**Background**

Children of three and up like to push toy air taxis across the floor and put a figure in them. We want a toy passenger quadcopter with guards round its propellers. It is an unpowered push toy: four propellers spin freely when flicked, and it rolls on four free wheels. We make toys from moulded plastic in our own plant and will sell this one in several colour schemes.

**Goals**

- A figure of up to 100 g, 40 mm tall when sitting and 30 mm wide, goes in and out of the cabin by hand.
- The toy rolls, rather than slides, on smooth indoor floors.
- The roof carries a child leaning on it with 150 N.
- Parts and assembly cost no more than €2.20 a toy, tooling apart.

**Constraints**

- 30,000 toys a year, all colour schemes together.
- It fits a gift box measuring 280 × 290 × 125 mm inside.
- Mass without the figure: no more than 220 g.
- EN 71-1 for children of three and over. Wheels and propellers must stay on under a 90 N pull, and no sharp edge may be within reach.
- Squeezing the cabin by hand must not release any piece of it.
- It is wiped with a damp cloth and never oiled.
- Our moulds open along one straight line, without slides.
- Assembly is by hand at benches. We have no gluing, welding or painting stations.

The designer's answer:

Positions are from the floor at the toy's centre: x across, y toward the nose, z up.

**1. What the child does to it**

Three loads settle the structure.

- A 150 N lean on the roof puts 150 / 4 = 37.5 N on each wheel if it is centred, and nearly all of it on one wheel if it comes down over a corner.
- A 90 N pull may come on any wheel or propeller.
- The 100 g figure adds only 1 N, but its size sets the cabin.

Nothing is powered, so there are no motors, cables or boards. The hand gives all the torque.

**2. Two shells that split through the rings**

The toy is 250 × 260 × 110 mm, which leaves 15 mm a side in the box. The guards are 85 mm outside and 62.5 mm inside, centred at (±82.5, ±87.5).

Solid rings would be the simplest. Each would hold about π × 5.6 × 8.3 × 232 = 34 cm³, or 31 g in PP. Four would take over 120 g of the 220 g allowed, and such thick sections cool slowly. Separate hollow arms and rings would add pieces and joints.

I split hull, arms and rings at z 31 into a lower and an upper shell with 1.5 mm walls. Each half opens straight out of its mould.

**3. Wheels under the hull, at the price of a small footprint**

Wheels under the rings would stand steadier. But the roof load would then bend the arms: 37.5 N × 53 mm is about 2 N m at each arm's root. Under the hull, the load goes down through the hull to the wheels.

The track is 43 mm and the wheelbase 56 mm. With their walls, the outer wheel seats reach x 36.5, which is the edge of the flat belly at the front wheels. A longer wheelbase would run into the narrowing belly.

The price is tipping. At 190 g, a finger on the side of a ring tips the toy with 1.9 × 26.5 / 93 = 0.5 N. The ring meets the floor after about 14°. A child leaning on the ring goes down 93 × sin 14° = 22 mm with it. That hazard stays open.

**4. Wheels that press in easily and then lock**

Steel axles would add two bought pieces, and screwed covers would add pieces and screws. Both work against the cost aim. Instead, each 21 mm PP wheel has 3.5 mm stubs moulded on.

A plain snap has to be soft for assembly and stiff against a 90 N pull. I separate the two jobs:

- Each stub passes a 2.1 mm throat between two pawls, 1 mm thick and 10 mm long. Each gives 0.7 mm, a strain of 1.5 × 1 × 0.7 / 9.3² = 1.2%.
- Sixteen prongs under the cabin's tub then fill the shafts behind the pawls, with 0.2 mm of slack. The throat can open only to 2.5 mm.

Weight presses the stubs against the closed tops of their seats, so the pawls carry none of it. With the load shared evenly and taken at the very end of a stub, the stress is 18.75 × 5.25 / 4.2 = 23 MPa. With the lean over one corner, that sum grows up to four times, to 94 MPa, far above PP's yield. The stub then relies on the saddle, which bears on it close to the wheel.

The wheel radius is six times the stub radius. With plastic friction of 0.3, the wheels turn wherever the floor's friction exceeds 0.3 / 6 = 0.05.

**5. Propellers held by a stiff post and soft fingers**

A screw in each post would make twelve screws instead of eight. A split post would have to flex and also take the pull. I keep the post a stiff tube, 5.2 mm across, with two barbs 6.8 mm across. Windows in the hub let the mould reach under the barbs, so no slide is needed.

Six fingers inside the spinner open 0.6 mm each over the barbs. They lean inward, so a pull closes them on the post. At 90 N the post's foot sees 90 / 15 = 6 MPa.

The hub hangs on three spokes, each an open channel 8 mm wide and 4.5 mm deep at the ring, whose sides rise toward the hub. I estimate that the pull lifts the hub by about 1.5 mm. The spokes are the weakest link: each takes 30 N over 23 mm. In a channel only 3.2 mm deep, the two end sections would add up to about 17 mm³, so the stress would be at least 30 × 23 / 17 = 41 MPa. That is above PP's yield, and such spokes might stay bent. At 4.5 mm the two sections add up to about 29 mm³, and the stress is at least 30 × 23 / 29 = 24 MPa. I allow no more than 25 MPa by this sum.

A propeller is 59.5 mm across, which leaves 1.5 mm to the ring. Its cup rides on the bar across the hub, with dry plastic on plastic.

**6. A cabin sized from the wheels up**

The wheel well, with its wall, tops out at z 24.5, so the tub's floor lies at z 25. The seat is at z 35, centred over the wheelbase, with 67 mm of headroom. The doorways leave about 48 mm above the tub's edge.

The frame is a 1.5 mm PP skin with a hoop rib up both pillars and under the roof. The windscreen lies 0.3 mm under it. Under a hard lean the roof closes that gap and the windscreen helps to carry. This may leave rub marks on the clear piece.

Only the windscreen is PC, because it must be clear. All other mouldings are PP, which suits the cost aim, the snaps and the dry bearings. Each piece is moulded in its own colour, so nothing is painted.

**7. Hooks that a squeeze cannot undo**

Screws for the cabin would add pieces and take time. Four frame hooks and two windscreen hooks catch 1.2 mm under the deck. Teeth on the interior rise into the deck's slots, 0.2 mm behind the hooks. A squeeze therefore pushes on the deck before a hook can let go.

**8. Eight screws from below**

Four 2.9 × 9.5 mm tapping screws hold the arms and four hold the far rims of the rings. Arm screw and rim screw are 84 mm apart across each ring, so its seam is held on both sides. Each has 9.5 − 1.7 = 7.8 mm in its boss, and its head is sunk in a counterbore.

**Making**

All seven moulded designs are injection moulded in tools without slides.

- **Lower shell, PP:** gated on a pip in the belly's dimple, 7 mm clear of the floor.
- **Upper shell, PP:** gated on the deck inside the cabin's back wall.
- **Cabin interior, PP:** gated on the flange's edge, under the deck.
- **Windscreen, PC:** polished mould, gated on its lower edge.
- **Cabin frame, PP:** gated on a small land at the tail.
- **Propeller, PP:** 120,000 a year, so several cavities; gated on top of the spinner.
- **Wheel, PP:** also 120,000 a year and several cavities. It is drawn along its axle and gated on a stub's end, where 0.5 mm of room takes the scar.
- **Bought:** eight zinc-plated pan-head tapping screws.

**Assembly and service**

1. Press four wheels into the lower shell from below.
2. Press four propellers onto their posts.
3. Lower the interior. Its two guide pins sit off centre, so it fits one way only, and they enter their sockets before the prongs reach the shafts.
4. Snap the windscreen, then the frame, into the upper shell.
5. Set this top over the interior and drive the arm screws, then the rim screws.
6. Spin each propeller and roll the toy.

To change a wheel, undo the eight screws and lift off the top and the interior.

**Check against the brief**

- **Box:** met, at 250 × 260 × 110 mm in 280 × 290 × 125 mm.
- **Mass:** met at about 190 g by the wall volumes, which leaves 30 g.
- **Figure:** met for 40 mm sitting height and 30 mm width, with 67 mm of headroom, about 48 mm of doorway height and a 40 mm wide seat.
- **Rolling:** to be tested; the sum above is favourable.
- **150 N on the roof:** to be tested, above all over one corner. First the saddle's share of the load there must be worked out, and the stubs thickened if they would yield. A lean ahead of the front wheels, at y 28, tips the toy onto its chin, which then shares the load with the front wheels. The roof there stands up to 110 − 10.5 = 99.5 mm above the axles and pitches about 11° before the chin touches, so the child lurches up to 99.5 × sin 11° = 19 mm forward with it.
- **90 N pull:** to be tested on both. I estimate that a wheel tears out at about 130 N. A propeller's spokes see at least 24 MPa, against the 25 MPa that I allow. That doesn't show a pass: with equal moments at both ends, the ring's end, which has about 11 of the 29 mm³, would see 30 × 11.5 / 11 = 31 MPa. The true split must be worked out before release, and the channel deepened there if need be.
- **Cabin squeeze and EN 71-1 edges:** to be tested.
- **Damp cloth, no oil:** met by PP, PC and plated screws.
- **30,000 a year, moulds without slides, no glue, weld or paint:** met.
- **€2.20:** not costed; material, machine time, screws and bench time must be added up before release. Served by PP, moulded-on stubs, snap-on propellers and only eight screws.
- **Open weaknesses:** easy tipping at the rings and under a lean at the front of the roof, and a windscreen that shares the roof load. Against tipping, the belly must grow so that the wheels can stand farther apart, unless the buyer allows the tipping, which has still to be asked. The windscreen's share is still to be calculated.

design.py (build123d, millimetres) builds the pieces and their assembly, and ends with product, the parts list, where each made piece names the folder of its shop programs. Its other words: bodies: what moves as one, the first standing still; joins: how the copies of a body hold; joints: a tree, each at 0 in the pose drawn; rolls: how it runs on the floor; order: each copy with the way it comes from, and how far; show: about six seconds of the product at work; along: threaded on before the wire is fixed; carries: the load of its use; yearly: how many are made in a year; spec: the ratings, loads, sizes and flows of such a product; tools: tool points with their payload.

FILE: design.py
"""Toy passenger quadcopter: an unpowered push toy with four free propellers and four free wheels."""

import functools
import math

from build123d import *


# The toy stands on its wheels with its nose toward +y; the ribbed chin, wells and screws face the floor.
WIDTH, LENGTH = 250, 260
HEIGHT = 110
WALL = 1.5
CABIN_WALL = 1.2  # windscreen and interior
DRAFT, ROOT_R = 1, 0.4
RIB, RIB_DRAFT = 1.1, 0.5
PLAY, LEAD_IN = 0.1, 0.3
GAP = 0.3  # between mouldings that nest in each other
BELLY, SEAM, DECK = 7, 31, 42  # heights above the floor
CORNERS = [(-1, -1), (1, -1), (1, 1), (-1, 1)]

# Hull: half outlines from tail to nose, and the flank between them as (share outward, share of the height)
HULL_RIM = [(0, -73), (16, -72.5), (31, -69.5), (43, -57), (50, -33), (51.5, -2), (48.5, 31), (42.5, 53), (32, 68), (17, 74.5), (0, 75.5)]
BELLY_FLAT = [(0, -55), (14, -55), (26, -54), (34, -47), (38.5, -30), (38, 0), (36.5, 28), (31.5, 48), (24, 59), (13, 62), (0, 62.5)]
BILGE = [(0, 0), (0.15, 0.02), (0.3, 0.08), (0.48, 0.2), (0.68, 0.41), (0.87, 0.69), (1, 1)]
DECK_RIM = [(0, -72), (16, -71.5), (30.5, -68.5), (42, -56.5), (49, -33), (50.5, -2), (47.5, 31), (42, 52.5), (31.5, 67), (17, 72.5), (0, 73.5)]
DECK_EDGE_R, LIP, LIP_HEIGHT = 1, 0.5, 0.6
KNEE_X, KNEE_Y, KNEE_LENGTH = 42, 33.2, 14
SCOOP_X, SCOOP_Y, SCOOP_Z = 40.8, -3, 3  # a hollow in each flank: its innermost point, which lies under the belly
SCOOP_R, SCOOP_SWEEP, SCOOP_EDGE_R = 36, 220, 2  # its radii in section and in plan, and at its edge

# Ring guards, and the arms that flare from them into the hull
RING_OUTSIDE, RING_INSIDE = 85, 62.5
RING_R, RING_HALF = (RING_OUTSIDE + RING_INSIDE) / 4, (RING_OUTSIDE - RING_INSIDE) / 4
RING_X, RING_Y = (WIDTH - RING_OUTSIDE) / 2, (LENGTH - RING_OUTSIDE) / 2
RING_DEPTH = 8.3  # of each half
ARM_ANGLE = 42.5
ARM_ROWS = [(37.5, 6.2, 5.4, 7.4), (67, 20, 11, 7.4)]  # from the ring's centre, half width, then depths below and above the seam
RING_BLEND, HULL_BLEND = 6, 2.5
ARM_RIB = 30

# Spokes, hubs and the barbed posts that carry the propellers; heights are measured from the seam
SPOKES, SPOKE_WIDTH = 3, 8
SPOKE_DEPTH, SPOKE_RISE, SPOKE_CHANNEL = 4.5, 1.3, 5.2  # a channel, open to the top, whose sides rise toward the hub
HUB_D, HUB_BAR = 16, 3
HUB_WINDOWS, HUB_WINDOW_R = (10, 9.5), 2
POST_FOOT_D = 5
POST_D, POST_HEIGHT, POST_BORE = 5.2, 11.4, 2.5
BARB_D, BARB_GAP, BARB_LEVEL, BARB_LAND = 6.8, HUB_BAR + 0.4, 9.5, 0.7
JOURNAL_D, JOURNAL_HEIGHT = 13.8, 4.5  # the hub's rim, in which the spinner runs

# Propellers, measured up from the seam
PROP_D, PROP_HUB_D = 59.5, 19
BLADES, BLADE_LENGTH, BLADE_WIDTH, BLADE_RIM = 3, 23, 11.5, 1
BLADE_LEVEL, BLADE_THICK, BLADE_DISH, BLADE_EDGE_R, BLADE_PITCH = 3.4, 1.9, 0.6, 1.1, 8
PROP_SKIRT, PROP_CROWN, PROP_WALL, PROP_HEIGHT = 2, 14.4, 1.2, POST_HEIGHT
PROP_CUP, PROP_MOUTH, PROP_BORE = JOURNAL_D - 0.5, BARB_D + 2 * PLAY, POST_D + 0.4
FINGERS, FINGER_THICK, FINGER_SLIT, FINGER_KNEE, FINGER_TIP = 6, 1, 0.8, 4.8, BARB_LEVEL - 0.5
PROP_ANGLES = [-6, 7, -3, 61]

# Wheels, their wells, and the seats that their stubs snap into
TRACK, WHEELBASE = 43, 56
WHEEL_D, WHEEL_WIDTH, TREAD_R = 21, 11.5, 0.7
AXLE = WHEEL_D / 2
STUB_D, STUB_ROOT_D, STUB_CONE, OVER_STUBS = 3.5, 4.6, 2, 26
WHEEL_RIBS = 5
WELL_LENGTH, WELL_WIDTH, WELL_END_WIDTH = 28.5, 16, 14.5
WELL_R = 12.5
END_GAP = 0.5  # beyond each stub: room for the gate's scar on its end
SEAT_MOUTH, SEAT_LENGTH, OVER_SEATS = 5.8, 1.8, OVER_STUBS + 2 * END_GAP  # the slot narrows 1 above the belly's face rather than in it
SEAT_D, SADDLE, CHEEK, CHEEK_TOP = STUB_D + 0.3, 1.5, 1.3, 14.5
# Two pawls hang beside each stub and give 0.7 as it goes in; then prongs of the cabin's tub fill the room behind them
THROAT, THROAT_MOUTH, THROAT_RAMP = 2.1, 2.8, 0.4
PAWL_TIP, PAWL_ROOT, PAWL_TOP, PAWL_SLIT, PAWL_CLEAR = BELLY + 1, 18, 21, 1, 0.5
OVER_PAWLS = OVER_SEATS - 2 * SEAT_LENGTH
PRONG_X, PRONG_WIDTH, PRONG_THICK = 9.6, 3.2, 1
PRONG_PLAY = (0.15, 0.05)  # to the pawl and to the cheek behind it
SHAFT_BACK = SEAT_MOUTH / 2 + PRONG_THICK + sum(PRONG_PLAY)

# Pan-head tapping screws, which close the shells from below
HEAD_D, HEAD_HEIGHT = 5.5, 2.4
SCREW_D, SCREW_LENGTH = 2.9, 9.5
RIM_SCREW_ANGLE, ARM_SCREW_REACH = 41, 47.5
RIM_SEAT, ARM_SEAT = SEAM - 5.4, SEAM - 4.4
COUNTERBORE, COLLAR_D, COLLAR_FOOT = 6, 8, SEAM - RING_DEPTH - 0.2
CLEARANCE, PILOT, BOSS_D, BOSS_FLOOR = 3.2, 2.3, 6.2, 1.7
PIN_D, SOCKET_BORE, SOCKET_D = 2.9, 3.4, 5.4
PIN_X, PIN_Y, PIN_FOOT = 44, -34, SEAM - 7  # the upper shell's two locating pins

# Belly: gate dimple, chin ribs (y, underside, length) and the tail's panel
DIMPLE_D, DIMPLE_DEPTH, GATE_D = 7, 1.1, 2.6
CHIN_RIBS = [(65.4, 7.3, 33), (67.8, 9.3, 34), (70, 12.2, 32), (72, 16.3, 26)]
CHIN_RIB_WIDTH, CHIN_RIB_R, CHIN_BOW = 2.6, 1.1, 0.5
PANEL_Y, PANEL_Z, PANEL_SLOPE, PANEL_WIDTH, PANEL_R = -55.5, 8.5, 47, 52, 6
PANEL_MARGIN, DISH_DEPTH, DISH_LEAN = 2, 1.1, PANEL_SLOPE + DRAFT  # these and the next are measured on the panel
LAMP_X, LAMP_SIZE, LAMP_R = 19, (11, 13.5), 3.5
NOZZLE_WIDTH, NOZZLE_LENGTH, NOZZLE_BOSS, NOZZLE_BOSS_Y, NOZZLE_FOOT = 24, 18.5, 6, 11, 4
VANE_WIDTH, VANE_ANGLE = 1.8, 15

# Cabin: a dome on the deck, whose outer layer is the frame and whose inner one is the windscreen
CABIN_FOOT = [(0, -68), (15, -66.5), (29, -59), (39, -42), (43.5, -15), (44.5, 10), (44, 32), (41.5, 54), (33, 67.5), (19, 72), (0, 72.5)]
CABIN_TOP = [(0, -14), (6, -13.5), (12, -12), (17, -7), (20, 2), (21, 12), (20.5, 22), (19, 31), (15, 38), (8, 41), (0, 41.5)]
CABIN_FLANK = [(0, 0), (0.2, 0.025), (0.43, 0.11), (0.66, 0.26), (0.86, 0.48), (0.965, 0.73), (1, 1)]
ROOF, BROW = 104, 100.5
SCREEN_INSET = WALL + GAP  # under a child's weight the roof closes this gap and bears on the windscreen
SCREEN_EDGE, PILLAR_EDGE, EDGE_LEAN, EDGE_R = 31, 33.5, 3, 0.6
DOOR_FOOT, DOOR_HEAD, DOOR_TOP, DOOR_R = (-43, 22.5), (-19, 20), 93, 15
DOOR_X, DOOR_SPLAY = 33, 30  # the doorways are cut square to the dome at their heads
HOOP_Y, HOOP_THICK, HOOP_FOOT, HOOP_HEAD, HOOP_TOP, HOOP_R = 26.5, 1, 36, 27, 97.5, 22  # a rib up both pillars and under the roof
LUG_X, LUG_WIDTH, LUG_TIP, LUG_R, BROW_TIP = 16, 10.5, 63, 2, 59
RAIL_TAIL, RAIL_APEX, RAIL_R = -16, 23, 115
FRAME_HOOKS, SCREEN_HOOKS = [(33, -53.5), (44, 27.5)], [(42, 39)]
HOOK_WIDTH, HOOK_PROUD, HOOK_BARB, HOOK_NOSE = 7, 0.2, 1.3, 4
HOOK_CATCH, HOOK_SLOT = WALL + GAP, WALL + HOOK_BARB + GAP
GATE_LAND = (8, 2)  # width and height, on the frame's tail

# Cabin interior: a tub with seat, steering column and dashboard
TUB_Y, TUB_SIZE, TUB_R, TUB_DRAFT = 5, (62, 92), 12, 3
FLOOR, COAMING, FLANGE = 25, DECK + 2, 2.5
COAMING_LEAD_IN, DECK_LEAD_IN = (0.4, 1.5), 0.5
GUIDE_X, GUIDE_Y, GUIDE_FOOT, EAR_D = 35.5, 6, BELLY + 3, 8  # the tub's two pins, off centre so that it fits one way only
CUSHION = [(FLOOR, -15, 15, 42), (35, -14, 14, 40)]  # z, from y, to y, width
BACKREST = [(FLOOR, -24, -6, 44), (74, -22, -14, 32)]
DASHBOARD = [(FLOOR, 33, 46, 42), (55, 36, 45, 38)]
COLUMN = [(FLOOR, 21, 40, 11), (48, 25, 40, 8)]
HUMP_R, HUMP_EDGE_R, FLOOR_R = 3.2, 2.8, 2.3
DIALS, DIAL_PITCH, DIAL_D = 3, 10, 5.5
CROSS_RIB_Y = 20
LOCK_LENGTH, LOCK_GAP, LOCK_RIB = 30, 0.2, 3

RINGS = [(sx * RING_X, sy * RING_Y) for sx, sy in CORNERS]
HUBS = [Location((x, y, SEAM), 180 if y > 0 else 0) for x, y in RINGS]
WHEELS = [(sx * TRACK / 2, sy * WHEELBASE / 2) for sx, sy in CORNERS]
PINS = [(-PIN_X, PIN_Y), (PIN_X, PIN_Y)]
GUIDES = [(-GUIDE_X, GUIDE_Y), (GUIDE_X, GUIDE_Y)]
UP = (Align.CENTER, Align.CENTER, Align.MIN)


def tan(degrees):
    return math.tan(math.radians(degrees))


def on_rings(reach, angle):
    """Four places at a reach and an angle from the rings' centres, mirrored side to side and end to end; x points along the reach."""
    x, y = math.cos(math.radians(angle)), math.sin(math.radians(angle))
    return [Location((sx * (RING_X + reach * x), sy * (RING_Y + reach * y)), math.degrees(math.atan2(sy * y, sx * x))) for sx, sy in CORNERS]


ARMS = on_rings(0, 180 + ARM_ANGLE)
ARM_SCREWS = [Pos(0, 0, ARM_SEAT) * place for place in on_rings(ARM_SCREW_REACH, 180 + ARM_ANGLE)]
RIM_SCREWS = [Pos(0, 0, RIM_SEAT) * place for place in on_rings(RING_R, RIM_SCREW_ANGLE)]
SCREWS = ARM_SCREWS + RIM_SCREWS


def whole(half):
    """A half outline and its mirror image, as one loop of points."""
    return [Vector(x, y) for x, y in half + [(-x, y) for x, y in half[-2:0:-1]]]


def loop(points, like):
    """A closed spline through the points, paced like another loop so that lofts don't twist."""
    knots = [0]
    for a, b in zip(like, like[1:] + like[:1]):
        knots.append(knots[-1] + (b - a).length)
    start = (points[1] - points[-1]) / (2 * knots[1])
    return Edge.make_spline(points + points[:1], [start, start], parameters=knots, scale=False)


def headings(points):
    """The direction of a loop at each of its points."""
    return [((b - p).normalized() + (p - a).normalized()).normalized() for a, p, b in zip(points[-1:] + points, points, points[1:] + points[:1])]


def bowl(flat, z_flat, rim, z_rim, flank, inset):
    """A smooth solid from a flat outline to a rim; inset moves its skin inward, square to itself."""
    flat, rim, way = whole(flat), whole(rim), math.copysign(1, z_rim - z_flat)
    rows = [[a + (b - a) * out + Vector(0, 0, z_flat + (z_rim - z_flat) * up) for a, b in zip(flat, rim)] for out, up in flank]
    levels = [[p + Vector(0, 0, way * inset) for p in rows[0]]]
    for before, row, after in zip(rows, rows[1:], rows[2:] + [None]):
        climbs = [(p - before[k]).normalized() + ((after[k] - p).normalized() if after else Vector()) for k, p in enumerate(row)]
        moved = [p + climb.cross(along).normalized() * way * inset for p, climb, along in zip(row, climbs, headings(row))]
        z = sum(p.Z for p in moved) / len(moved) if after else z_rim
        levels.append([p + climb * ((z - p.Z) / climb.Z) for p, climb in zip(moved, climbs)])
    return Solid.make_loft([Wire([loop(level, rim)]) for level in levels])


def peg(d, z0, z1, draft=DRAFT):
    """A round peg that is d across at z0 and narrows toward z1 (widens, with a negative draft)."""
    with BuildPart() as part:
        with BuildSketch(Plane.XY.offset(z0)):
            Circle(d / 2)
        extrude(amount=z1 - z0, taper=draft)
    return part.part


def rib(length, z0, z1):
    """A rib along x with its root at z0."""
    with BuildPart() as part:
        with BuildSketch(Plane.XY.offset(z0)):
            Rectangle(length, RIB)
        extrude(amount=z1 - z0, taper=RIB_DRAFT)
    return part.part


def wing(upper, inset):
    """One half of a ring and its arm, blended together; the arm points along x and the half hangs below z = 0."""
    with BuildPart() as part:
        with BuildSketch(Plane.XZ):
            with Locations((-RING_R, 0)):
                Ellipse(RING_DEPTH - inset, RING_HALF - inset, rotation=90)
        revolve(axis=Axis.Z)
        for reach, half, below, above in ARM_ROWS:
            with BuildSketch(Plane.YZ.offset(reach)):
                with BuildLine():
                    arc = EllipticalCenterArc((0, 0), half - 1.1 * inset, (above if upper else below) - inset, start_angle=180, arc_size=180)
                    Line(arc @ 0, arc @ 1)
                make_face()
        loft()
        split(bisect_by=Plane.XY, keep=Keep.BOTTOM)
        creases = part.edges().filter_by(GeomType.BSPLINE).filter_by_position(Axis.X, RING_R, RING_OUTSIDE / 2)
        fillet([edge for edge in creases if edge.center().Z < -1], RING_BLEND + inset)
    return part.part


def deck(inset):
    """The upper hull: a low skirt that rounds over into the deck."""
    rim, top = whole(HULL_RIM), whole(DECK_RIM)
    with BuildPart() as part:
        for z, share in ((SEAM, 0), ((SEAM + DECK - inset) / 2, 0.3), (DECK - inset, 1)):
            points = [a + (b - a) * share + Vector(0, 0, 1).cross(along) * inset for a, b, along in zip(rim, top, headings(rim))]
            with BuildSketch(Plane.XY.offset(z)):
                make_face([loop(points, rim)])
        loft()
    return part.part


def scoop(grow):
    """The hollow in the flank on the +x side, or with grow the wall behind it."""
    with BuildPart() as part:
        with BuildSketch(Plane.XZ):
            with Locations((SCOOP_SWEEP - SCOOP_R, 0)):
                Circle(SCOOP_R + grow)
        revolve(axis=Axis.Z, revolution_arc=30)
    return Location((SCOOP_X + SCOOP_SWEEP, SCOOP_Y, SCOOP_Z), 165) * part.part


def hull(inset):
    """The lower hull, with a scoop in each flank."""
    with BuildPart() as part:
        add(bowl(BELLY_FLAT, BELLY, HULL_RIM, SEAM, BILGE, inset))
        add([scoop(inset), mirror(scoop(inset), Plane.YZ, mode=Mode.PRIVATE)], mode=Mode.SUBTRACT)
        if not inset:
            fillet(part.faces().filter_by(GeomType.TORUS).edges(), SCOOP_EDGE_R)
    return part.part


@functools.cache
def airframe(upper, inset):
    """Hull, arms and rings of one shell as a solid; with the wall as inset, the room inside it."""
    half = Location((0, 0, SEAM), (180 if upper else 0, 0, 0)) * wing(upper, inset)
    with BuildPart() as part:
        add(deck(inset) if upper else hull(inset))
        with Locations(ARMS):
            add(half)
        flank = part.faces().filter_by(GeomType.BSPLINE).sort_by(SortBy.AREA)[-1]
        creases = flank.outer_wire().edges()
        fillet([edge for edge in creases if edge.bounding_box().size.Z > 2 and abs(edge.center().X) > 20], HULL_BLEND + (0 if upper else inset))
        if upper and not inset:
            fillet(part.faces().sort_by(Axis.Z)[-1].edges(), DECK_EDGE_R)
    return part.part


def knit(large, small, z):
    """Two solids that end at the height z, sewn together there: a step if they lie on either side, a shell if one is the room in the other."""
    ends = [body.faces().filter_by(Plane.XY).filter_by_position(Axis.Z, z - 0.01, z + 0.01) for body in (large, small)]
    skins = [face for body, end in zip((large, small), ends) for face in body.faces() if face not in end]
    flush = math.isclose(ends[0][0].area, ends[1][0].area)
    return Solid(Shell(skins + ([] if flush else ends[0][0].cut(*ends[1]).faces()))).fix()


def lip(inset, height=LIP_HEIGHT):
    """The lower shell's outline at an inset, raised from the seam."""
    return Solid.extrude(airframe(False, inset).faces().filter_by(Plane.XY).sort_by(Axis.Z)[-1], (0, 0, height))


def well(grow):
    """The arched room for one wheel, or with grow its housing."""
    with BuildPart() as part:
        with BuildSketch(Plane.XY.offset(BELLY)):
            end, side, tip = WELL_END_WIDTH / 2 + grow, WELL_WIDTH / 2 + grow, WELL_LENGTH / 2 + grow + 0.5
            Polygon((side, 0), (end, tip), (-end, tip), (-side, 0), (-end, -tip), (end, -tip), align=None)
        extrude(amount=WHEEL_D, taper=2 * DRAFT)
        add(arch(2 * (WELL_R + grow), WELL_LENGTH + 2 * grow, 2 * WELL_WIDTH), mode=Mode.INTERSECT)
    return part.part


def arch(d, mouth, length):
    """A bar along the axle: round over it, and flaring to a mouth at the belly."""
    drop, r = AXLE - BELLY, d / 2
    angle = math.acos(r / math.hypot(mouth / 2, drop)) - math.atan2(drop, mouth / 2)
    y, z = r * math.cos(angle), AXLE + r * math.sin(angle)
    with BuildPart() as part:
        with BuildSketch(Plane.YZ):
            with BuildLine():
                Polyline((-y, z), (-mouth / 2, BELLY), (mouth / 2, BELLY), (y, z))
                ThreePointArc((y, z), (0, AXLE + r), (-y, z))
            make_face()
        extrude(amount=length / 2, both=True)
    return part.part


def mirrored(side):
    """One side of a section, and its mirror image."""
    return side + [(-y, z) for y, z in side[::-1]]


def seat_height(y):
    """How far over or under the axle the round of a seat lies, at y from it."""
    return math.sqrt(SEAT_D**2 / 4 - y**2)


def pawl_back(z):
    """The back of a pawl, as (y, z); its heel stands over the edge of the slot in the belly."""
    return (SEAT_MOUTH / 2 - (z - PAWL_TIP) * tan(RIB_DRAFT), z)


def pawl_shafts():
    """The shafts through which the core forms a wheel's four pawls: one over each barb, and one behind it that takes a prong."""
    r, lean, inner = SEAT_D / 2, (FLOOR - AXLE) * tan(RIB_DRAFT), WELL_END_WIDTH / 2 - 0.5
    barb, saddle = (THROAT / 2, AXLE - seat_height(THROAT / 2)), (SADDLE / 2, AXLE + seat_height(SADDLE / 2))
    floor = PAWL_TIP - GAP
    with BuildPart() as part:
        with BuildSketch(Plane.YZ.offset(inner)):
            with BuildLine():
                Polyline((r, AXLE), (r + lean, FLOOR), (SADDLE / 2 - lean, FLOOR), saddle, barb)
                RadiusArc(barb, (r, AXLE), -r)
            make_face()
            mirror(about=Plane.YZ)
        extrude(amount=OVER_PAWLS / 2 - GAP - inner)
        with BuildSketch(Plane.YZ.offset(inner)):
            cheek = [(SHAFT_BACK, floor), (SHAFT_BACK + (FLOOR - floor) * tan(2 * DRAFT), FLOOR)]
            Polygon((SEAT_MOUTH / 2, PAWL_TIP - PAWL_CLEAR), *cheek, pawl_back(FLOOR), pawl_back(PAWL_TIP), align=None)
            mirror(about=Plane.YZ)
        extrude(amount=OVER_SEATS / 2 - inner)
        mirror(about=Plane.YZ)
        with BuildSketch(Plane.XY.offset(BELLY)):
            Rectangle(OVER_PAWLS + 2 * PLAY, WELL_LENGTH)
        extrude(amount=SEAM - BELLY, taper=-RIB_DRAFT, mode=Mode.INTERSECT)
    return part.part


def pawl_slits():
    """The two slits that free a wheel's pawls from its seats."""
    with BuildPart() as part:
        with BuildSketch(Plane.XY.offset(PAWL_TIP)):
            with GridLocations(OVER_PAWLS - PAWL_SLIT, 0, 2, 1):
                Rectangle(PAWL_SLIT, SEAT_MOUTH)
        extrude(amount=PAWL_ROOT - PAWL_TIP, taper=RIB_DRAFT)
    return part.part


def wheel_pocket():
    """All that is cut away for one wheel: the well, two seats, and beside each a throat between two pawls; between these a saddle bears on the stub."""
    with BuildPart() as part:
        add(arch(SEAT_D, SEAT_MOUTH, OVER_SEATS))
        Box(OVER_PAWLS - PAWL_SLIT, WELL_LENGTH, FLOOR, align=UP, mode=Mode.SUBTRACT)
        with BuildSketch(Plane.YZ):
            tip = [(SEAT_MOUTH / 2, BELLY), pawl_back(PAWL_TIP), (THROAT_MOUTH / 2, PAWL_TIP), (THROAT / 2, PAWL_TIP + THROAT_RAMP), (THROAT / 2, AXLE)]
            Polygon(*mirrored(tip), align=None)
            with Locations((0, AXLE)):
                Circle(SEAT_D / 2)
        extrude(amount=OVER_PAWLS / 2, both=True)
        add([well(0), pawl_shafts(), pawl_slits()])
    return part.part


def seat_housing():
    """The hoods over a wheel's two seats, the cheeks behind its prongs, and the blocks from which its pawls hang."""
    with BuildPart() as part:
        add(arch(SEAT_D + 2 * WALL, SEAT_MOUTH + 2 * WALL, OVER_SEATS + 2 * WALL))
        with BuildSketch(Plane.XY.offset(CHEEK_TOP)):
            Rectangle(OVER_PAWLS + 2 * CHEEK, 2 * (SHAFT_BACK + CHEEK))
        extrude(amount=BELLY - CHEEK_TOP, taper=-RIB_DRAFT)
        with BuildSketch(Plane.XY.offset(CHEEK_TOP)):
            Rectangle(OVER_PAWLS + 2 * CHEEK, 2 * pawl_back(CHEEK_TOP)[0])
        extrude(amount=PAWL_TOP - CHEEK_TOP, taper=RIB_DRAFT)
    return part.part


# The tail's panel: y runs up its slope, and z points out of the hull.
PANEL = Plane((0, PANEL_Y, PANEL_Z), x_dir=(1, 0, 0), z_dir=(0, -tan(PANEL_SLOPE), -1))


def panel_dishes(grow):
    """Two lamps and a nozzle, sunk into the panel, or with grow the wall behind them; their sides lean, so that every edge is blunt."""
    spread, lean = grow * tan((90 - DISH_LEAN) / 2), tan(DISH_LEAN)
    with BuildPart() as part:
        for side in (-1, 1):
            for depth in (0, DISH_DEPTH):
                edge = spread - depth * lean
                with BuildSketch(Plane.XY.offset(-grow - depth)):
                    with Locations((side * LAMP_X, PANEL_MARGIN + LAMP_SIZE[1] / 2)):
                        RectangleRounded(LAMP_SIZE[0] + 2 * edge, LAMP_SIZE[1] + 2 * edge, LAMP_R + edge)
            loft()
        for depth in (0, DISH_DEPTH):
            edge = spread - depth * lean
            with BuildSketch(Plane.XY.offset(-grow - depth)):
                with BuildLine():
                    arc = EllipticalCenterArc((0, PANEL_MARGIN - edge), NOZZLE_WIDTH / 2 + edge, NOZZLE_LENGTH + 2 * edge, start_angle=0, arc_size=180)
                    Line(arc @ 0, arc @ 1)
                make_face()
        loft()
        with BuildSketch(Plane.XY.offset(-grow)):
            with Locations((0, PANEL_MARGIN + NOZZLE_BOSS_Y)):
                Circle(NOZZLE_BOSS / 2 - spread)
            with Locations((0, PANEL_MARGIN)):
                Circle(NOZZLE_FOOT / 2 - spread)
        extrude(amount=-DISH_DEPTH, taper=-DISH_LEAN, mode=Mode.SUBTRACT)
        for turn in (VANE_ANGLE, 180 - VANE_ANGLE):
            with BuildSketch(Location((0, PANEL_MARGIN + NOZZLE_BOSS_Y, -grow), turn)):
                Rectangle(NOZZLE_WIDTH / 2, VANE_WIDTH - 2 * spread, align=(Align.MIN, Align.CENTER))
            extrude(amount=-DISH_DEPTH, taper=-DISH_LEAN, mode=Mode.SUBTRACT)
    return PANEL * part.part


def tail_panel(grow):
    """The sloping niche in the tail with its dishes, or with grow the wall behind them."""
    with BuildPart() as part:
        with BuildSketch():
            with Locations((0, PANEL_Y + grow)):
                RectangleRounded(PANEL_WIDTH + 2 * grow, 30, PANEL_R + grow, align=(Align.CENTER, Align.MAX))
        extrude(amount=SEAM)
        split(bisect_by=PANEL.offset(-grow), keep=Keep.TOP)
        add(panel_dishes(grow))
    return part.part


def dimple(grow):
    """The hollow round the gate, or with grow the dome behind it."""
    r = (DIMPLE_D**2 / 4 + DIMPLE_DEPTH**2) / (2 * DIMPLE_DEPTH)
    with BuildPart() as part:
        with Locations((0, 0, BELLY + DIMPLE_DEPTH - r)):
            Sphere(r + grow)
        if not grow:
            add(peg(GATE_D, BELLY, BELLY + WALL, -2 * DRAFT), mode=Mode.SUBTRACT)
    return part.part


def chin_rib(y, z, length):
    end = (length - CHIN_RIB_WIDTH) / 2
    with BuildPart() as part:
        with BuildSketch(Plane.XY.offset(z)):
            with BuildLine(mode=Mode.PRIVATE):
                spine = ThreePointArc((-end, y - CHIN_BOW), (0, y), (end, y - CHIN_BOW))
            SlotArc(spine, CHIN_RIB_WIDTH)
        extrude(amount=7, taper=-DRAFT)
        fillet(part.faces().sort_by(Axis.Z)[0].edges(), CHIN_RIB_R)
    return part.part


def hub_windows():
    with BuildSketch() as windows:
        RectangleRounded(*HUB_WINDOWS, HUB_WINDOW_R)
        Rectangle(HUB_BAR, HUB_D, mode=Mode.SUBTRACT)
        Circle(POST_FOOT_D / 2, mode=Mode.SUBTRACT)
    return windows.sketch


def over_bar():
    """The room over the hub's bar, which no window reaches, so that the post has no barb there."""
    top = HUB_BAR + (BARB_GAP - HUB_BAR) * POST_HEIGHT / BARB_LEVEL
    with BuildPart() as part:
        with BuildSketch(Plane.XZ):
            Polygon(*mirrored([(HUB_BAR / 2, 0), (top / 2, POST_HEIGHT)]), align=None)
        extrude(amount=HUB_D / 2, both=True)
    return part.part


def post():
    """A stiff tube with a barb over each of the hub's windows; it is drafted down to the windows and up from the bar."""
    r, draft = POST_D / 2, (POST_D - POST_FOOT_D) / 2
    tip = [(r - LEAD_IN, POST_HEIGHT), (0, POST_HEIGHT), (0, 0)]
    with BuildPart() as middle:
        with BuildSketch(Plane.XZ):
            Polygon((r + draft, 0), (r, BARB_LEVEL), (r - draft / 2, POST_HEIGHT - BARB_LAND), *tip, align=None)
        revolve(axis=Axis.Z)
        add(over_bar(), mode=Mode.INTERSECT)
    with BuildPart() as part:
        with BuildSketch(Plane.XZ):
            Polygon((r - draft, 0), (r, BARB_LEVEL), (BARB_D / 2, BARB_LEVEL), (BARB_D / 2, BARB_LEVEL + BARB_LAND), *tip, align=None)
        revolve(axis=Axis.Z)
        add(over_bar(), mode=Mode.SUBTRACT)
        add(middle.part)
    return part.part


def spider():
    """Three spokes, the hub and its post, with z = 0 on the seam; one spoke points along y."""
    floor, ring = WALL - SPOKE_DEPTH, RING_INSIDE / 2
    with BuildPart() as part:
        # The spokes' sides rise toward the hub, where a pull on the propeller bends them most
        with BuildSketch() as spokes:
            with PolarLocations(0, SPOKES, 90):
                Rectangle(RING_R, SPOKE_WIDTH, align=(Align.MIN, Align.CENTER))
        extrude(amount=SPOKE_RISE, taper=DRAFT)
        Cone(ring - 2, HUB_D / 2 + 2, SPOKE_RISE, align=UP, mode=Mode.INTERSECT)
        with BuildSketch():
            add(spokes.sketch)
            Circle(HUB_D / 2)
            Circle(ring + 1.3, mode=Mode.INTERSECT)  # ends within the ring's wall over the spokes' full depth
        extrude(amount=-SPOKE_DEPTH, taper=3 * DRAFT)
        # The hub's rim rises into the spinner, and takes a sideways push off the post
        add(peg(JOURNAL_D + 1, 0, SPOKE_RISE, 0), mode=Mode.SUBTRACT)
        with BuildSketch(Plane.XZ) as rim:
            inside, outside, lean = JOURNAL_D / 2, HUB_D / 2, JOURNAL_HEIGHT * tan(DRAFT)
            Polygon((inside, 0), (outside, 0), (outside - lean, JOURNAL_HEIGHT), (inside + lean, JOURNAL_HEIGHT), align=None)
            chamfer(rim.vertices().group_by(Axis.Y)[-1], LEAD_IN)
        revolve(axis=Axis.Z)
        # Spokes and hub are cored from above to the wall's thickness; the bar under the post keeps its depth
        with BuildSketch(Plane.XY.offset(floor)):
            with PolarLocations(0, SPOKES, 90):
                Rectangle(RING_R, SPOKE_CHANNEL, align=(Align.MIN, Align.CENTER))
            Circle(ring - GAP, mode=Mode.INTERSECT)
            Circle(HUB_D / 2 + GAP, mode=Mode.SUBTRACT)
        extrude(amount=SPOKE_RISE - floor, taper=-2 * DRAFT, mode=Mode.SUBTRACT)
        with BuildSketch():
            Circle(JOURNAL_D / 2)
            Rectangle(HUB_BAR, HUB_D, mode=Mode.SUBTRACT)
            Circle(POST_FOOT_D / 2, mode=Mode.SUBTRACT)
        extrude(amount=floor, mode=Mode.SUBTRACT)
        extrude(hub_windows(), -SPOKE_DEPTH, taper=-RIB_DRAFT, mode=Mode.SUBTRACT)
        add(post())
        add(peg(POST_BORE, POST_HEIGHT, floor, RIB_DRAFT), mode=Mode.SUBTRACT)
    return part.part


def socket():
    """A tube for a locating pin, with a lead-in; it stands on the hull's wall."""
    with BuildPart() as part:
        add(peg(SOCKET_D, SEAM, BELLY, -RIB_DRAFT))
        add([peg(SOCKET_BORE, SEAM, BELLY, RIB_DRAFT), peg(SOCKET_BORE + 2 * LEAD_IN, SEAM, SEAM - 2 * LEAD_IN, 45)], mode=Mode.SUBTRACT)
    return part.part


def make_lower_shell():
    with BuildPart() as room:
        add(knit(airframe(False, WALL), lip(WALL), SEAM))
        # The inner skin follows the chin's ribs
        add([chin_rib(y - WALL, z + WALL, length - 2 * WALL) for y, z, length in CHIN_RIBS])
        with Locations(WHEELS):
            add([well(WALL), seat_housing()], mode=Mode.SUBTRACT)
        add([tail_panel(WALL), dimple(WALL)], mode=Mode.SUBTRACT)
        with Locations(SCREWS):
            add(peg(COUNTERBORE + 2 * WALL, BOSS_FLOOR, -6, -DRAFT), mode=Mode.SUBTRACT)
        # Ribs tie the wells together and carry the cabin floor
        with GridLocations(TRACK, 0, 2, 1):
            add(rib(WHEELBASE, BELLY, FLOOR), rotation=(0, 0, 90), mode=Mode.SUBTRACT)
        with GridLocations(0, 2 * CROSS_RIB_Y, 1, 2):
            add(rib(TRACK, BELLY, FLOOR), mode=Mode.SUBTRACT)
        # A rib runs through each arm, under its boss
        with Locations(ARM_SCREWS):
            add(rib(ARM_RIB, BELLY - ARM_SEAT, BOSS_FLOOR - 0.3), mode=Mode.SUBTRACT)
        # Sockets for the pins of the upper shell and of the cabin's tub
        with Locations(PINS + GUIDES):
            add(socket(), mode=Mode.SUBTRACT)
    with BuildPart() as outside:
        add(knit(airframe(False, 0), lip(WALL - LIP), SEAM))
        add([chin_rib(*row) for row in CHIN_RIBS] + [place * peg(COLLAR_D, COLLAR_FOOT - RIM_SEAT, BOSS_FLOOR, -2 * DRAFT) for place in RIM_SCREWS])
    with BuildPart() as shell:
        add(knit(outside.part, room.part, SEAM + LIP_HEIGHT))
        with Locations(HUBS):
            add(spider())
        add([tail_panel(0), dimple(0)], mode=Mode.SUBTRACT)
        with Locations(WHEELS):
            add(wheel_pocket(), mode=Mode.SUBTRACT)
        with Locations(SCREWS):
            add([peg(COUNTERBORE, 0, -6, -DRAFT), peg(CLEARANCE, 0, BOSS_FLOOR + 1, -DRAFT)], mode=Mode.SUBTRACT)
    return shell.part


@functools.cache
def cabin(inset):
    return bowl(CABIN_TOP, ROOF, CABIN_FOOT, DECK, CABIN_FLANK, inset)


def hook_places(points, inset):
    """The places on the foot of the cabin's wall that are nearest to these points, on both sides, with x pointing outward."""
    foot = cabin(inset).faces().sort_by(Axis.Z)[0].edge()
    places = []
    for x, y in points:
        for side in (1, -1):
            point = foot.closest_points(Vector(side * x, y, DECK))[0]
            out = foot.tangent_at(point).cross(Vector(0, 0, 1))
            places.append(Plane(point, x_dir=out if out.X * side > 0 else -out, z_dir=(0, 0, 1)).location)
    return places


def hook():
    """A leg that passes through the deck and catches under it."""
    face, back, tip = HOOK_PROUD, HOOK_PROUD - WALL, -HOOK_CATCH - HOOK_NOSE
    with BuildPart() as part:
        with BuildSketch(Plane.XZ):
            Polygon((back, 0), (back + 0.05, tip + 2), (back + 0.6, tip), (face - 0.1, tip), (face + HOOK_BARB, -HOOK_CATCH - 0.8), (face + HOOK_BARB, -HOOK_CATCH), (face, -HOOK_CATCH), (face, 0), (back + 0.4, 4), align=None)
        extrude(amount=HOOK_WIDTH / 2, both=True)
    return part.part


def beside_hooks(outward):
    """Places in plan at a distance outward from each of the cabin's hooks."""
    return [Pos(0, 0, -DECK) * place * Pos(outward, 0) for place in hook_places(FRAME_HOOKS, 0) + hook_places(SCREEN_HOOKS, SCREEN_INSET)]


def tub_outline(grow):
    """The tub's outline where it passes through the deck, grown all round."""
    with BuildSketch() as outline:
        with Locations((0, TUB_Y)):
            RectangleRounded(*(size + 2 * grow for size in TUB_SIZE), TUB_R + grow)
    return outline.sketch


def deck_openings(grow=0):
    """The cockpit's opening and the slots for the cabin's hooks, on the deck's top face."""
    with BuildSketch() as openings:
        add(tub_outline(GAP + grow))
        with Locations(beside_hooks(HOOK_PROUD + PLAY + grow)):
            Rectangle(HOOK_SLOT + 2 * grow, HOOK_WIDTH + 2 * GAP + 2 * grow, align=(Align.MAX, Align.CENTER))
    return Pos(0, 0, DECK) * openings.sketch


def pin(foot):
    """A locating pin that hangs from the level of the deck's underside."""
    with BuildPart() as part:
        add(peg(PIN_D, foot, DECK - WALL, -RIB_DRAFT))
        chamfer(part.edges().sort_by(Axis.Z)[0], 0.5)
    return part.part


def pilot_hole(top):
    """The hole in which a screw forms its thread, with a lead-in; z = 0 is under the screw's head."""
    with BuildPart() as part:
        add([peg(PILOT, BOSS_FLOOR, top, RIB_DRAFT), peg(CLEARANCE, BOSS_FLOOR, BOSS_FLOOR + 0.6, 45)])
    return part.part


def make_upper_shell():
    rebate = LIP_HEIGHT + GAP
    above_rebate = airframe(True, WALL).split(Plane.XY.offset(SEAM + rebate))
    with BuildPart() as room:
        add(knit(lip(WALL - LIP - GAP, rebate), above_rebate, SEAM + rebate))
        # Screw bosses, with gussets along each arm and across each ring
        with Locations([(place.position.X, place.position.Y) for place in SCREWS]):
            add(peg(BOSS_D, SEAM, DECK, -RIB_DRAFT), mode=Mode.SUBTRACT)
        gussets = [place * rib(ARM_RIB, DECK - ARM_SEAT, SEAM + WALL - ARM_SEAT) for place in ARM_SCREWS]
        gussets += [place * rib(2 * RING_HALF, DECK - RIM_SEAT, SEAM + WALL - RIM_SEAT) for place in RIM_SCREWS]
        # Knees tie the deck to its skirt between the front hooks, where a child's weight comes down
        gussets += [Pos(side * KNEE_X, KNEE_Y) * rib(KNEE_LENGTH, DECK, SEAM + WALL) for side in (-1, 1)]
        add(gussets, mode=Mode.SUBTRACT)
    with BuildPart() as shell:
        add(knit(airframe(True, 0), room.part, SEAM))
        # The bosses go on down to the lower shell's floors, and two pins into its sockets
        feet = [place * peg(BOSS_D - 0.2, SEAM - place.position.Z, BOSS_FLOOR) for place in SCREWS]
        add(feet + [Pos(x, y) * pin(PIN_FOOT) for x, y in PINS])
        pilots = [place * pilot_hole(SEAM + ARM_ROWS[0][-1] - WALL - ARM_SEAT) for place in ARM_SCREWS]
        pilots += [place * pilot_hole(SEAM + RING_DEPTH - WALL - RIM_SEAT) for place in RIM_SCREWS]
        add(pilots, mode=Mode.SUBTRACT)
        extrude(deck_openings(), -WALL, taper=-DRAFT, mode=Mode.SUBTRACT)
        # The cockpit's opening has a lead-in for the tub
        extrude(Pos(0, 0, DECK - WALL) * tub_outline(GAP + DECK_LEAD_IN), 2 * DECK_LEAD_IN, taper=45, mode=Mode.SUBTRACT)
    return shell.part


def across(points, reach=60):
    """A prism across the cabin through (y, z) points."""
    with BuildPart() as part:
        with BuildSketch(Plane.YZ):
            Polygon(*points, align=None)
        extrude(amount=reach, both=True)
    return part.part


def doorways():
    """Both doorways; each rises outward, so that its edge is square to the dome."""
    sill = DECK - 30
    feet = [(foot + (foot - head) * (DECK - sill) / (DOOR_TOP - DECK), sill) for foot, head in zip(DOOR_FOOT, DOOR_HEAD)]
    with BuildPart() as part:
        with BuildSketch(Plane.YZ.offset(DOOR_X)) as door:
            Polygon(*feet, (DOOR_HEAD[1], DOOR_TOP), (DOOR_HEAD[0], DOOR_TOP), align=None)
            fillet(door.vertices().sort_by(Axis.Y)[-2:], DOOR_R)
        extrude(amount=DOOR_X, dir=(1, 0, tan(DOOR_SPLAY)), both=True)
        mirror(about=Plane.YZ)
    return part.part


def screen_opening(top, front=90):
    """The windscreen's opening up to a height; its edge leans a little, and is square to the dome all the way."""
    lean = (top - DECK) * tan(EDGE_LEAN)
    return across([(PILLAR_EDGE, DECK), (front, DECK), (front - lean, top), (PILLAR_EDGE + lean, top)])


def hoop():
    """A rib that stiffens both pillars and ties them under the roof."""
    with BuildPart() as part:
        with BuildSketch(Plane.XY.offset(DECK)):
            Rectangle(WIDTH / 2, HOOP_THICK)
        extrude(amount=HEIGHT - DECK, taper=-RIB_DRAFT)
        with BuildSketch(Plane.XZ) as opening:
            Polygon(*mirrored([(HOOP_FOOT, DECK), (HOOP_HEAD, HOOP_TOP)]), align=None)
            fillet(opening.vertices().sort_by(Axis.Y)[-2:], HOOP_R)
        extrude(amount=2 * HOOP_THICK, both=True, mode=Mode.SUBTRACT)
        fillet([edge for edge in part.edges(Select.LAST) if edge.length > 3 * HOOP_THICK and DECK + 1 < edge.center().Z < ROOF and abs(edge.center().X) < HOOP_FOOT], ROOT_R)
    return Pos(0, HOOP_Y) * part.part


def behind_screen(reach=60):
    """All that lies behind the windscreen's edge."""
    lean = (HEIGHT - DECK) * tan(EDGE_LEAN / 2)
    return across([(-75, DECK), (SCREEN_EDGE, DECK), (SCREEN_EDGE - lean, HEIGHT), (lean - 75, HEIGHT)], reach=reach)


def rail(inset):
    """One of the two humps along the roof, which end in the lugs; with an inset, its hollow."""
    tail, tip = (RAIL_TAIL + 6, BROW_TIP - 0.5) if inset else (RAIL_TAIL, LUG_TIP)
    with BuildPart() as part:
        with BuildSketch(Plane.XY.offset(BROW)):
            with Locations((0, (tail + tip) / 2)):
                RectangleRounded(LUG_WIDTH - 2 * inset, tip - tail, LUG_R)
        extrude(amount=HEIGHT - BROW + 1, taper=3 * DRAFT)
        with Locations((0, RAIL_APEX, HEIGHT - RAIL_R)):
            Cylinder(RAIL_R - inset, 2 * LUG_WIDTH, rotation=(0, 90, 0), mode=Mode.INTERSECT)
        fillet(part.faces().sort_by(Axis.Z)[-1].edges(), 1.6 - inset / 2)
    return part.part


def make_cabin_frame():
    with BuildPart() as room:
        add(cabin(WALL))
        with GridLocations(2 * LUG_X, 0, 2, 1):
            add(rail(WALL))
        add(hoop(), mode=Mode.SUBTRACT)
    # Between the rails the roof runs on as a visor over the windscreen
    with BuildPart() as opening:
        add(screen_opening(HEIGHT))
        with Locations((0, 0, BROW)):
            Box(2 * LUG_X, LENGTH, HEIGHT, align=UP, mode=Mode.SUBTRACT)
        with GridLocations(2 * LUG_X, 0, 2, 1):
            add(rail(0), mode=Mode.SUBTRACT)
    with BuildPart() as frame:
        add(cabin(0))
        with BuildSketch(Plane.XY.offset(BROW)):
            with Locations((0, BROW_TIP)):
                Rectangle(2 * LUG_X, 20, align=(Align.CENTER, Align.MAX))
        extrude(amount=WALL, taper=10)
        with GridLocations(2 * LUG_X, 0, 2, 1):
            add(rail(0))
        with BuildSketch(Plane.XY.offset(DECK)):
            with Locations((0, CABIN_FOOT[0][1] - HOOK_PROUD)):
                Rectangle(GATE_LAND[0], WALL, align=(Align.CENTER, Align.MIN))
        extrude(amount=GATE_LAND[1], taper=DRAFT)
        add([room.part, opening.part], mode=Mode.SUBTRACT)
        add(doorways(), mode=Mode.SUBTRACT)
        # The doorways' edges are rounded inside and out, and so is the outer edge that laps the windscreen
        doors = [edge for edge in frame.edges(Select.LAST) if edge.length > 3 * WALL and edge.center().Z > DECK + 1]
        laps = ShapeList(edge for edge in frame.edges() if edge.length > ROOF - DECK and edge.center().Y > PILLAR_EDGE and edge.center().Z < BROW).sort_by(Axis.X)
        fillet(doors + [laps[0], laps[-1]], EDGE_R)
        with Locations(hook_places(FRAME_HOOKS, 0)):
            add(hook())
    return frame.part


def make_windscreen():
    with BuildPart() as screen:
        add(cabin(SCREEN_INSET))
        add([cabin(SCREEN_INSET + CABIN_WALL), behind_screen()], mode=Mode.SUBTRACT)
        with Locations(hook_places(SCREEN_HOOKS, SCREEN_INSET)):
            add(hook())
    return screen.part


def hump(rows, inset):
    """A tapered, round-topped block that stands on the cabin's floor; with an inset, its hollow."""
    with BuildPart() as part:
        for z, y0, y1, width in rows:
            with BuildSketch(Plane.XY.offset(z if z == FLOOR else z - inset)):
                with Locations((0, (y0 + y1) / 2)):
                    RectangleRounded(width - 2 * inset, y1 - y0 - 2 * inset, HUMP_R - inset)
        loft()
        fillet(part.faces().sort_by(Axis.Z)[-1].edges(), HUMP_EDGE_R - inset)
    return part.part


def furniture(inset):
    return [hump(rows, inset) for rows in (CUSHION, BACKREST, COLUMN, DASHBOARD)]


def tub(inset):
    """The cockpit's tub, full size where it passes through the deck, with a lead-in above; with an inset, the room in it."""
    shoulder = DECK - WALL
    mouth = Pos(0, 0, shoulder) * tub_outline(-inset)
    with BuildPart() as part:
        extrude(mouth, FLOOR + inset - shoulder, taper=TUB_DRAFT)
        fillet(part.faces().sort_by(Axis.Z)[0].edges(), FLOOR_R - inset)
        extrude(mouth, COAMING - shoulder, taper=-DRAFT if inset else DRAFT)
        if not inset:
            top = part.faces().sort_by(Axis.Z)[-1]
            chamfer(top.edges(), *COAMING_LEAD_IN, reference=top)
    return part.part


def lock_tooth():
    """A tooth that rises into the deck's slot behind a hook, so that a push on the hook goes straight into the deck; x points outward."""
    near, far = HOOK_PROUD - WALL - LOCK_GAP, HOOK_PROUD - HOOK_SLOT + 2 * PLAY
    with BuildPart() as part:
        with BuildSketch(Plane.XZ):
            with Locations((far, DECK - WALL)):
                Rectangle(near - far, WALL - PLAY, align=(Align.MIN, Align.MIN))
        extrude(amount=HOOK_WIDTH / 2 - GAP, both=True)
        top = part.faces().sort_by(Axis.Z)[-1]
        chamfer(top.edges(), LEAD_IN, 2 * LEAD_IN, reference=top)
    return part.part


def prong():
    """A blade that fills the shaft behind one of the wheels' pawls, so that a pull on the wheel can't open it."""
    with BuildPart() as part:
        with BuildSketch(Plane.XY.offset(PAWL_TIP)):
            Rectangle(PRONG_WIDTH, PRONG_THICK)
        extrude(amount=DECK - WALL - PAWL_TIP, taper=-RIB_DRAFT)
        chamfer(part.faces().sort_by(Axis.Z)[0].edges(), 0.2)
    return part.part


def make_cabin_interior():
    with BuildPart() as interior:
        add(tub(0))
        with BuildSketch(Plane.XY.offset(DECK - WALL)):
            add(tub_outline(FLANGE))
        extrude(amount=-CABIN_WALL, taper=DRAFT)
        with BuildSketch(Plane.XY.offset(DECK - WALL)):
            with Locations((0, GUIDE_Y)):
                SlotCenterToCenter(2 * GUIDE_X, EAR_D)
        extrude(amount=-CABIN_WALL, taper=DRAFT)
        # A ribbed tab with a tooth stands behind each of the cabin's hooks, so that a squeeze can't undo them
        with BuildSketch(Plane.XY.offset(DECK - WALL)):
            with Locations(beside_hooks(HOOK_PROUD - WALL - LOCK_GAP)):
                Rectangle(LOCK_LENGTH, HOOK_WIDTH, align=(Align.MAX, Align.CENTER))
        extrude(amount=-CABIN_WALL, taper=DRAFT)
        with Locations(beside_hooks(-WALL - LOCK_LENGTH / 2)):
            add(rib(LOCK_LENGTH - 1, DECK - WALL, DECK - WALL - CABIN_WALL - LOCK_RIB))
        with Locations(beside_hooks(0)):
            add(lock_tooth())
        # Two long pins find their sockets in the lower shell before the prongs enter their shafts
        with Locations(GUIDES):
            add(pin(GUIDE_FOOT))
        with Locations(WHEELS):
            with GridLocations(2 * PRONG_X, SEAT_MOUTH + 2 * PRONG_PLAY[0] + PRONG_THICK, 2, 2):
                add(prong())
        add(tub(CABIN_WALL), mode=Mode.SUBTRACT)
        fillet(interior.faces().sort_by(Axis.Z)[-1].edges(), LEAD_IN)
        add(furniture(0))
        add(furniture(CABIN_WALL), mode=Mode.SUBTRACT)
        z, y0, y1, _ = DASHBOARD[-1]
        with BuildSketch(Plane.XY.offset(z - 0.5)):
            with Locations((0, (y0 + y1) / 2)):
                with GridLocations(DIAL_PITCH, 0, DIALS, 1):
                    Circle(DIAL_D / 2)
                    Circle(DIAL_D / 2 - 1, mode=Mode.SUBTRACT)
        extrude(amount=1.2)
    return interior.part


BLADE_PLANE = Plane.XY.rotated((BLADE_PITCH, 0, 0)).moved(Pos(0, 0, BLADE_LEVEL))


def propeller_bore():
    """The bore clears the post's barbs at its mouth, and closes in toward the tips of the fingers."""
    mouth, bore = PROP_MOUTH / 2, PROP_BORE / 2
    with BuildPart() as part:
        with BuildSketch(Plane.XZ):
            wall = [(mouth + LEAD_IN, PLAY), (mouth, PLAY + 2 * LEAD_IN), (mouth - 0.05, FINGER_KNEE), (bore, FINGER_TIP - 0.4), (bore, FINGER_TIP)]
            Polygon((0, PLAY), *wall, (0, FINGER_TIP), align=None)
        revolve(axis=Axis.Z)
    return part.part


def make_propeller():
    with BuildPart() as blade:
        with BuildSketch(BLADE_PLANE):
            with Locations(((PROP_D - BLADE_LENGTH) / 2, 0)):
                Ellipse(BLADE_LENGTH / 2, BLADE_WIDTH / 2, rotation=180)
        extrude(amount=BLADE_THICK, dir=(0, 0, 1))
        fillet(blade.faces().filter_by(GeomType.PLANE).sort_by(Axis.Z)[-1].edges(), BLADE_EDGE_R)
        with BuildSketch(BLADE_PLANE):
            with Locations(((PROP_D - BLADE_LENGTH) / 2, 0)):
                Ellipse(BLADE_LENGTH / 2 - BLADE_RIM, BLADE_WIDTH / 2 - BLADE_RIM, rotation=180)
        extrude(amount=BLADE_DISH, dir=(0, 0, 1), mode=Mode.SUBTRACT)
    rim, crown, cup, floor = PROP_HUB_D / 2, PROP_CROWN / 2, PROP_CUP / 2, PLAY + PROP_WALL
    with BuildPart() as propeller:
        # Spinner
        with BuildSketch(Plane.XZ):
            with BuildLine():
                skirt = Line((rim, PROP_SKIRT), (rim, JOURNAL_HEIGHT))
                TangentArc(skirt @ 1, (crown, PROP_HEIGHT), tangent=skirt % 1)
                Polyline((crown, PROP_HEIGHT), (0, PROP_HEIGHT), (0, PROP_SKIRT), skirt @ 0)
            make_face()
        revolve(axis=Axis.Z)
        with PolarLocations(0, BLADES):
            add(blade.part)
        # The spinner is cored round a cup that runs in the hub's rim, and whose floor is the thrust face
        add(peg(PROP_CUP, PROP_SKIRT, PLAY))
        with BuildSketch(Plane.XZ) as coring:
            skirt, ceiling = HUB_D / 2 + 0.25, PROP_HEIGHT - 2 * WALL
            Polygon((cup, PROP_SKIRT), (skirt, PROP_SKIRT), (skirt - 0.1, JOURNAL_HEIGHT + 1), (cup + 0.9, ceiling), (cup + 0.1, ceiling), align=None)
            fillet(coring.vertices().group_by(Axis.Y)[-1], LEAD_IN)
        revolve(axis=Axis.Z, mode=Mode.SUBTRACT)
        # Fingers rise from the cup's floor and spring in under the post's barbs; they lean inward, so a pull closes them on the post
        with BuildSketch(Plane.XZ) as recess:
            root, wall = PROP_MOUTH / 2 + FINGER_THICK, cup - PROP_WALL
            fingers = [(PROP_BORE / 2 + FINGER_THICK, FINGER_TIP), (root - 0.1, FINGER_KNEE), (root - 0.05, floor)]
            Polygon((0, FINGER_TIP), *fingers, (wall, floor), (wall + 0.2, PROP_HEIGHT - LEAD_IN), (wall + 0.5, PROP_HEIGHT), (0, PROP_HEIGHT), align=None)
            fillet(recess.vertices().group_by(Axis.Y)[0], ROOT_R)
        revolve(axis=Axis.Z, mode=Mode.SUBTRACT)
        add(propeller_bore(), mode=Mode.SUBTRACT)
        with BuildSketch(Plane.XY.offset(floor + ROOT_R + PLAY)):
            with PolarLocations(root - FINGER_THICK, FINGERS):
                Rectangle(3 * FINGER_THICK, FINGER_SLIT)
        extrude(amount=FINGER_TIP, taper=-RIB_DRAFT, mode=Mode.SUBTRACT)
    return propeller.part


def make_wheel():
    """The axle lies along z, and the mould parts round the middle of the tread."""
    r, flank = WHEEL_D / 2, WHEEL_WIDTH / 2
    with BuildPart() as wheel:
        with BuildSketch(Plane.XZ) as section:
            Polygon((0, 0), (r, 0), (r - flank * tan(DRAFT), flank), (STUB_ROOT_D / 2, flank), (STUB_D / 2, flank + STUB_CONE), (STUB_D / 2 - 0.04, OVER_STUBS / 2), (0, OVER_STUBS / 2), align=None)
            fillet(section.vertices().sort_by(Axis.X)[-2], TREAD_R)
            chamfer(section.vertices().group_by(Axis.Y)[-1].sort_by(Axis.X)[-1], LEAD_IN)
        revolve(axis=Axis.Z)
        # The flanks are cored between ribs
        with BuildSketch(Plane.XY.offset(flank)):
            Circle(r - WALL)
            Circle(STUB_ROOT_D / 2, mode=Mode.SUBTRACT)
            with PolarLocations(0, WHEEL_RIBS):
                Rectangle(r, RIB, align=(Align.MIN, Align.CENTER), mode=Mode.SUBTRACT)
        extrude(amount=WALL / 2 - flank, taper=RIB_DRAFT, mode=Mode.SUBTRACT)
        fillet([edge for floor in wheel.faces().filter_by(Plane.XY).group_by(Axis.Z)[1] for edge in floor.edges()], ROOT_R)
        mirror(about=Plane.XY)
    return wheel.part


def make_screw():
    with BuildPart() as screw:
        with BuildSketch(Plane.XZ):
            with BuildLine():
                Polyline((1.8, HEAD_HEIGHT), (0, HEAD_HEIGHT), (0, -SCREW_LENGTH), (0.3, -SCREW_LENGTH), (SCREW_D / 2, 2.3 - SCREW_LENGTH), (SCREW_D / 2, 0), (HEAD_D / 2, 0), (HEAD_D / 2, 1.3))
                TangentArc((HEAD_D / 2, 1.3), (1.8, HEAD_HEIGHT), tangent=(0, 1))
            make_face()
        revolve(axis=Axis.Z)
        # Cross recess H1
        for plane in (Plane.XZ, Plane.YZ):
            with BuildSketch(plane):
                Polygon((-1.5, HEAD_HEIGHT), (-0.5, 0.7), (0.5, 0.7), (1.5, HEAD_HEIGHT), align=None)
            extrude(amount=0.35, both=True, mode=Mode.SUBTRACT)
    return screw.part

if __name__ == "__main__":
    propeller, wheel, screw = make_propeller(), make_wheel(), make_screw()
    assembly = Compound(children=[
        Location() * make_lower_shell(),  # Lower shell-1
        Location() * make_upper_shell(),  # Upper shell-1
        Location() * make_cabin_interior(),  # Cabin interior-1
        Location() * make_windscreen(),  # Windscreen-1
        Location() * make_cabin_frame(),  # Cabin frame-1
        *[Location((x, y, SEAM), angle) * propeller for (x, y), angle in zip(RINGS, PROP_ANGLES)],  # Propeller
        *[Location((x, y, AXLE), (0, 90, 0)) * wheel for x, y in WHEELS],  # Wheel
        *[place * Rot(180, 0, 0) * screw for place in SCREWS],  # Screw
    ])

NUMBERS = range(1, len(CORNERS) + 1)
ORANGE = "#ff7d0a plastic"


def spun(turns):
    return {f"propeller {n}": 360 * turns for n in NUMBERS}


product = {
    "name": "Toy passenger quadcopter",
    "yearly": 30000,  # an estimate for the whole series, which shares its moulds
    "pieces": {
        "Lower shell": {"folder": "lower_shell", "material": "PP", "finish": ORANGE},
        "Upper shell": {"folder": "upper_shell", "material": "PP", "finish": "#302c2e plastic"},
        "Cabin interior": {"folder": "cabin_interior", "material": "PP", "finish": "grey plastic"},
        "Windscreen": {"folder": "windscreen", "material": "PC", "finish": "smoked clear"},
        "Cabin frame": {"folder": "cabin_frame", "material": "PP", "finish": ORANGE},
        "Propeller": {"folder": "propeller", "material": "PP", "finish": "black plastic"},
        "Wheel": {"folder": "wheel", "material": "PP", "finish": "black plastic"},
        "Screw": {"bought": f"TAPPING {SCREW_D}x{SCREW_LENGTH}", "finish": "zinc steel"},
    },
    "bodies": {
        "airframe": ["Lower shell-1"],
        **{f"propeller {n}": [f"Propeller-{n}"] for n in NUMBERS},
        **{f"wheel {n}": [f"Wheel-{n}"] for n in NUMBERS},
    },
    "joins": [
        ["Windscreen-1", "Upper shell-1", "snap"],
        ["Cabin frame-1", "Upper shell-1", "snap"],
        # Wheels and propellers snap in past pawls and fingers that only keep them captive; they turn freely
        *[[f"{piece}-{n}", "Lower shell-1", "snap"] for piece in ("Wheel", "Propeller") for n in NUMBERS],
    ],
    "joints": [
        *[{"name": f"propeller {n}", "type": "hinge", "on": "airframe", "moves": f"propeller {n}", "at": [x, y, SEAM + FINGER_TIP / 2], "axis": [0, 0, 1]} for n, (x, y) in zip(NUMBERS, RINGS)],
        *[{"name": f"wheel {n}", "type": "hinge", "on": "airframe", "moves": f"wheel {n}", "at": [x, y, AXLE], "axis": [1, 0, 0]} for n, (x, y) in zip(NUMBERS, WHEELS)],
    ],
    "rolls": {"along": [0, 1, 0], "wheels": [[f"wheel {n}", f"Wheel-{n}"] for n in NUMBERS]},
    "order": [
        {"put": ["Lower shell-1"]},
        {"put": [f"Wheel-{n}" for n in NUMBERS], "from": [0, 0, -1], "travel": 20},
        {"put": [f"Propeller-{n}" for n in NUMBERS], "from": [0, 0, 1], "travel": 15},
        {"put": ["Cabin interior-1"], "from": [0, 0, 1], "travel": 25},
        {"group": "top", "steps": [
            {"put": ["Upper shell-1"]},
            {"put": ["Windscreen-1"], "from": [0, 0, 1], "travel": 40},
            {"put": ["Cabin frame-1"], "from": [0, 0, 1], "travel": 70},
        ]},
        {"put": ["@top"], "from": [0, 0, 1], "travel": 55},
        {"put": [f"Screw-{n + 1}" for n in range(len(SCREWS))], "from": [0, 0, -1], "travel": 35},
    ],
    "show": [
        {"move": spun(2), "seconds": 1.5},
        {"move": {**spun(5), "roll": 200}, "seconds": 2.5},
        {"move": {**spun(7), "roll": 0}, "seconds": 2},
    ],
    # Nothing is powered, so there are no drives or cables, and no tool either: the point is the seat, where a toy figure rides
    "tools": [{"on": "Cabin interior-1", "at": [0, (CUSHION[-1][1] + CUSHION[-1][2]) / 2, CUSHION[-1][0]], "payload_kg": 0.1}],
    "carries": [{"on": ["Cabin frame-1"], "newtons": 150}],  # a child leans on the roof
    "spec": {"size": [WIDTH, LENGTH, HEIGHT], "grams": 190},
}
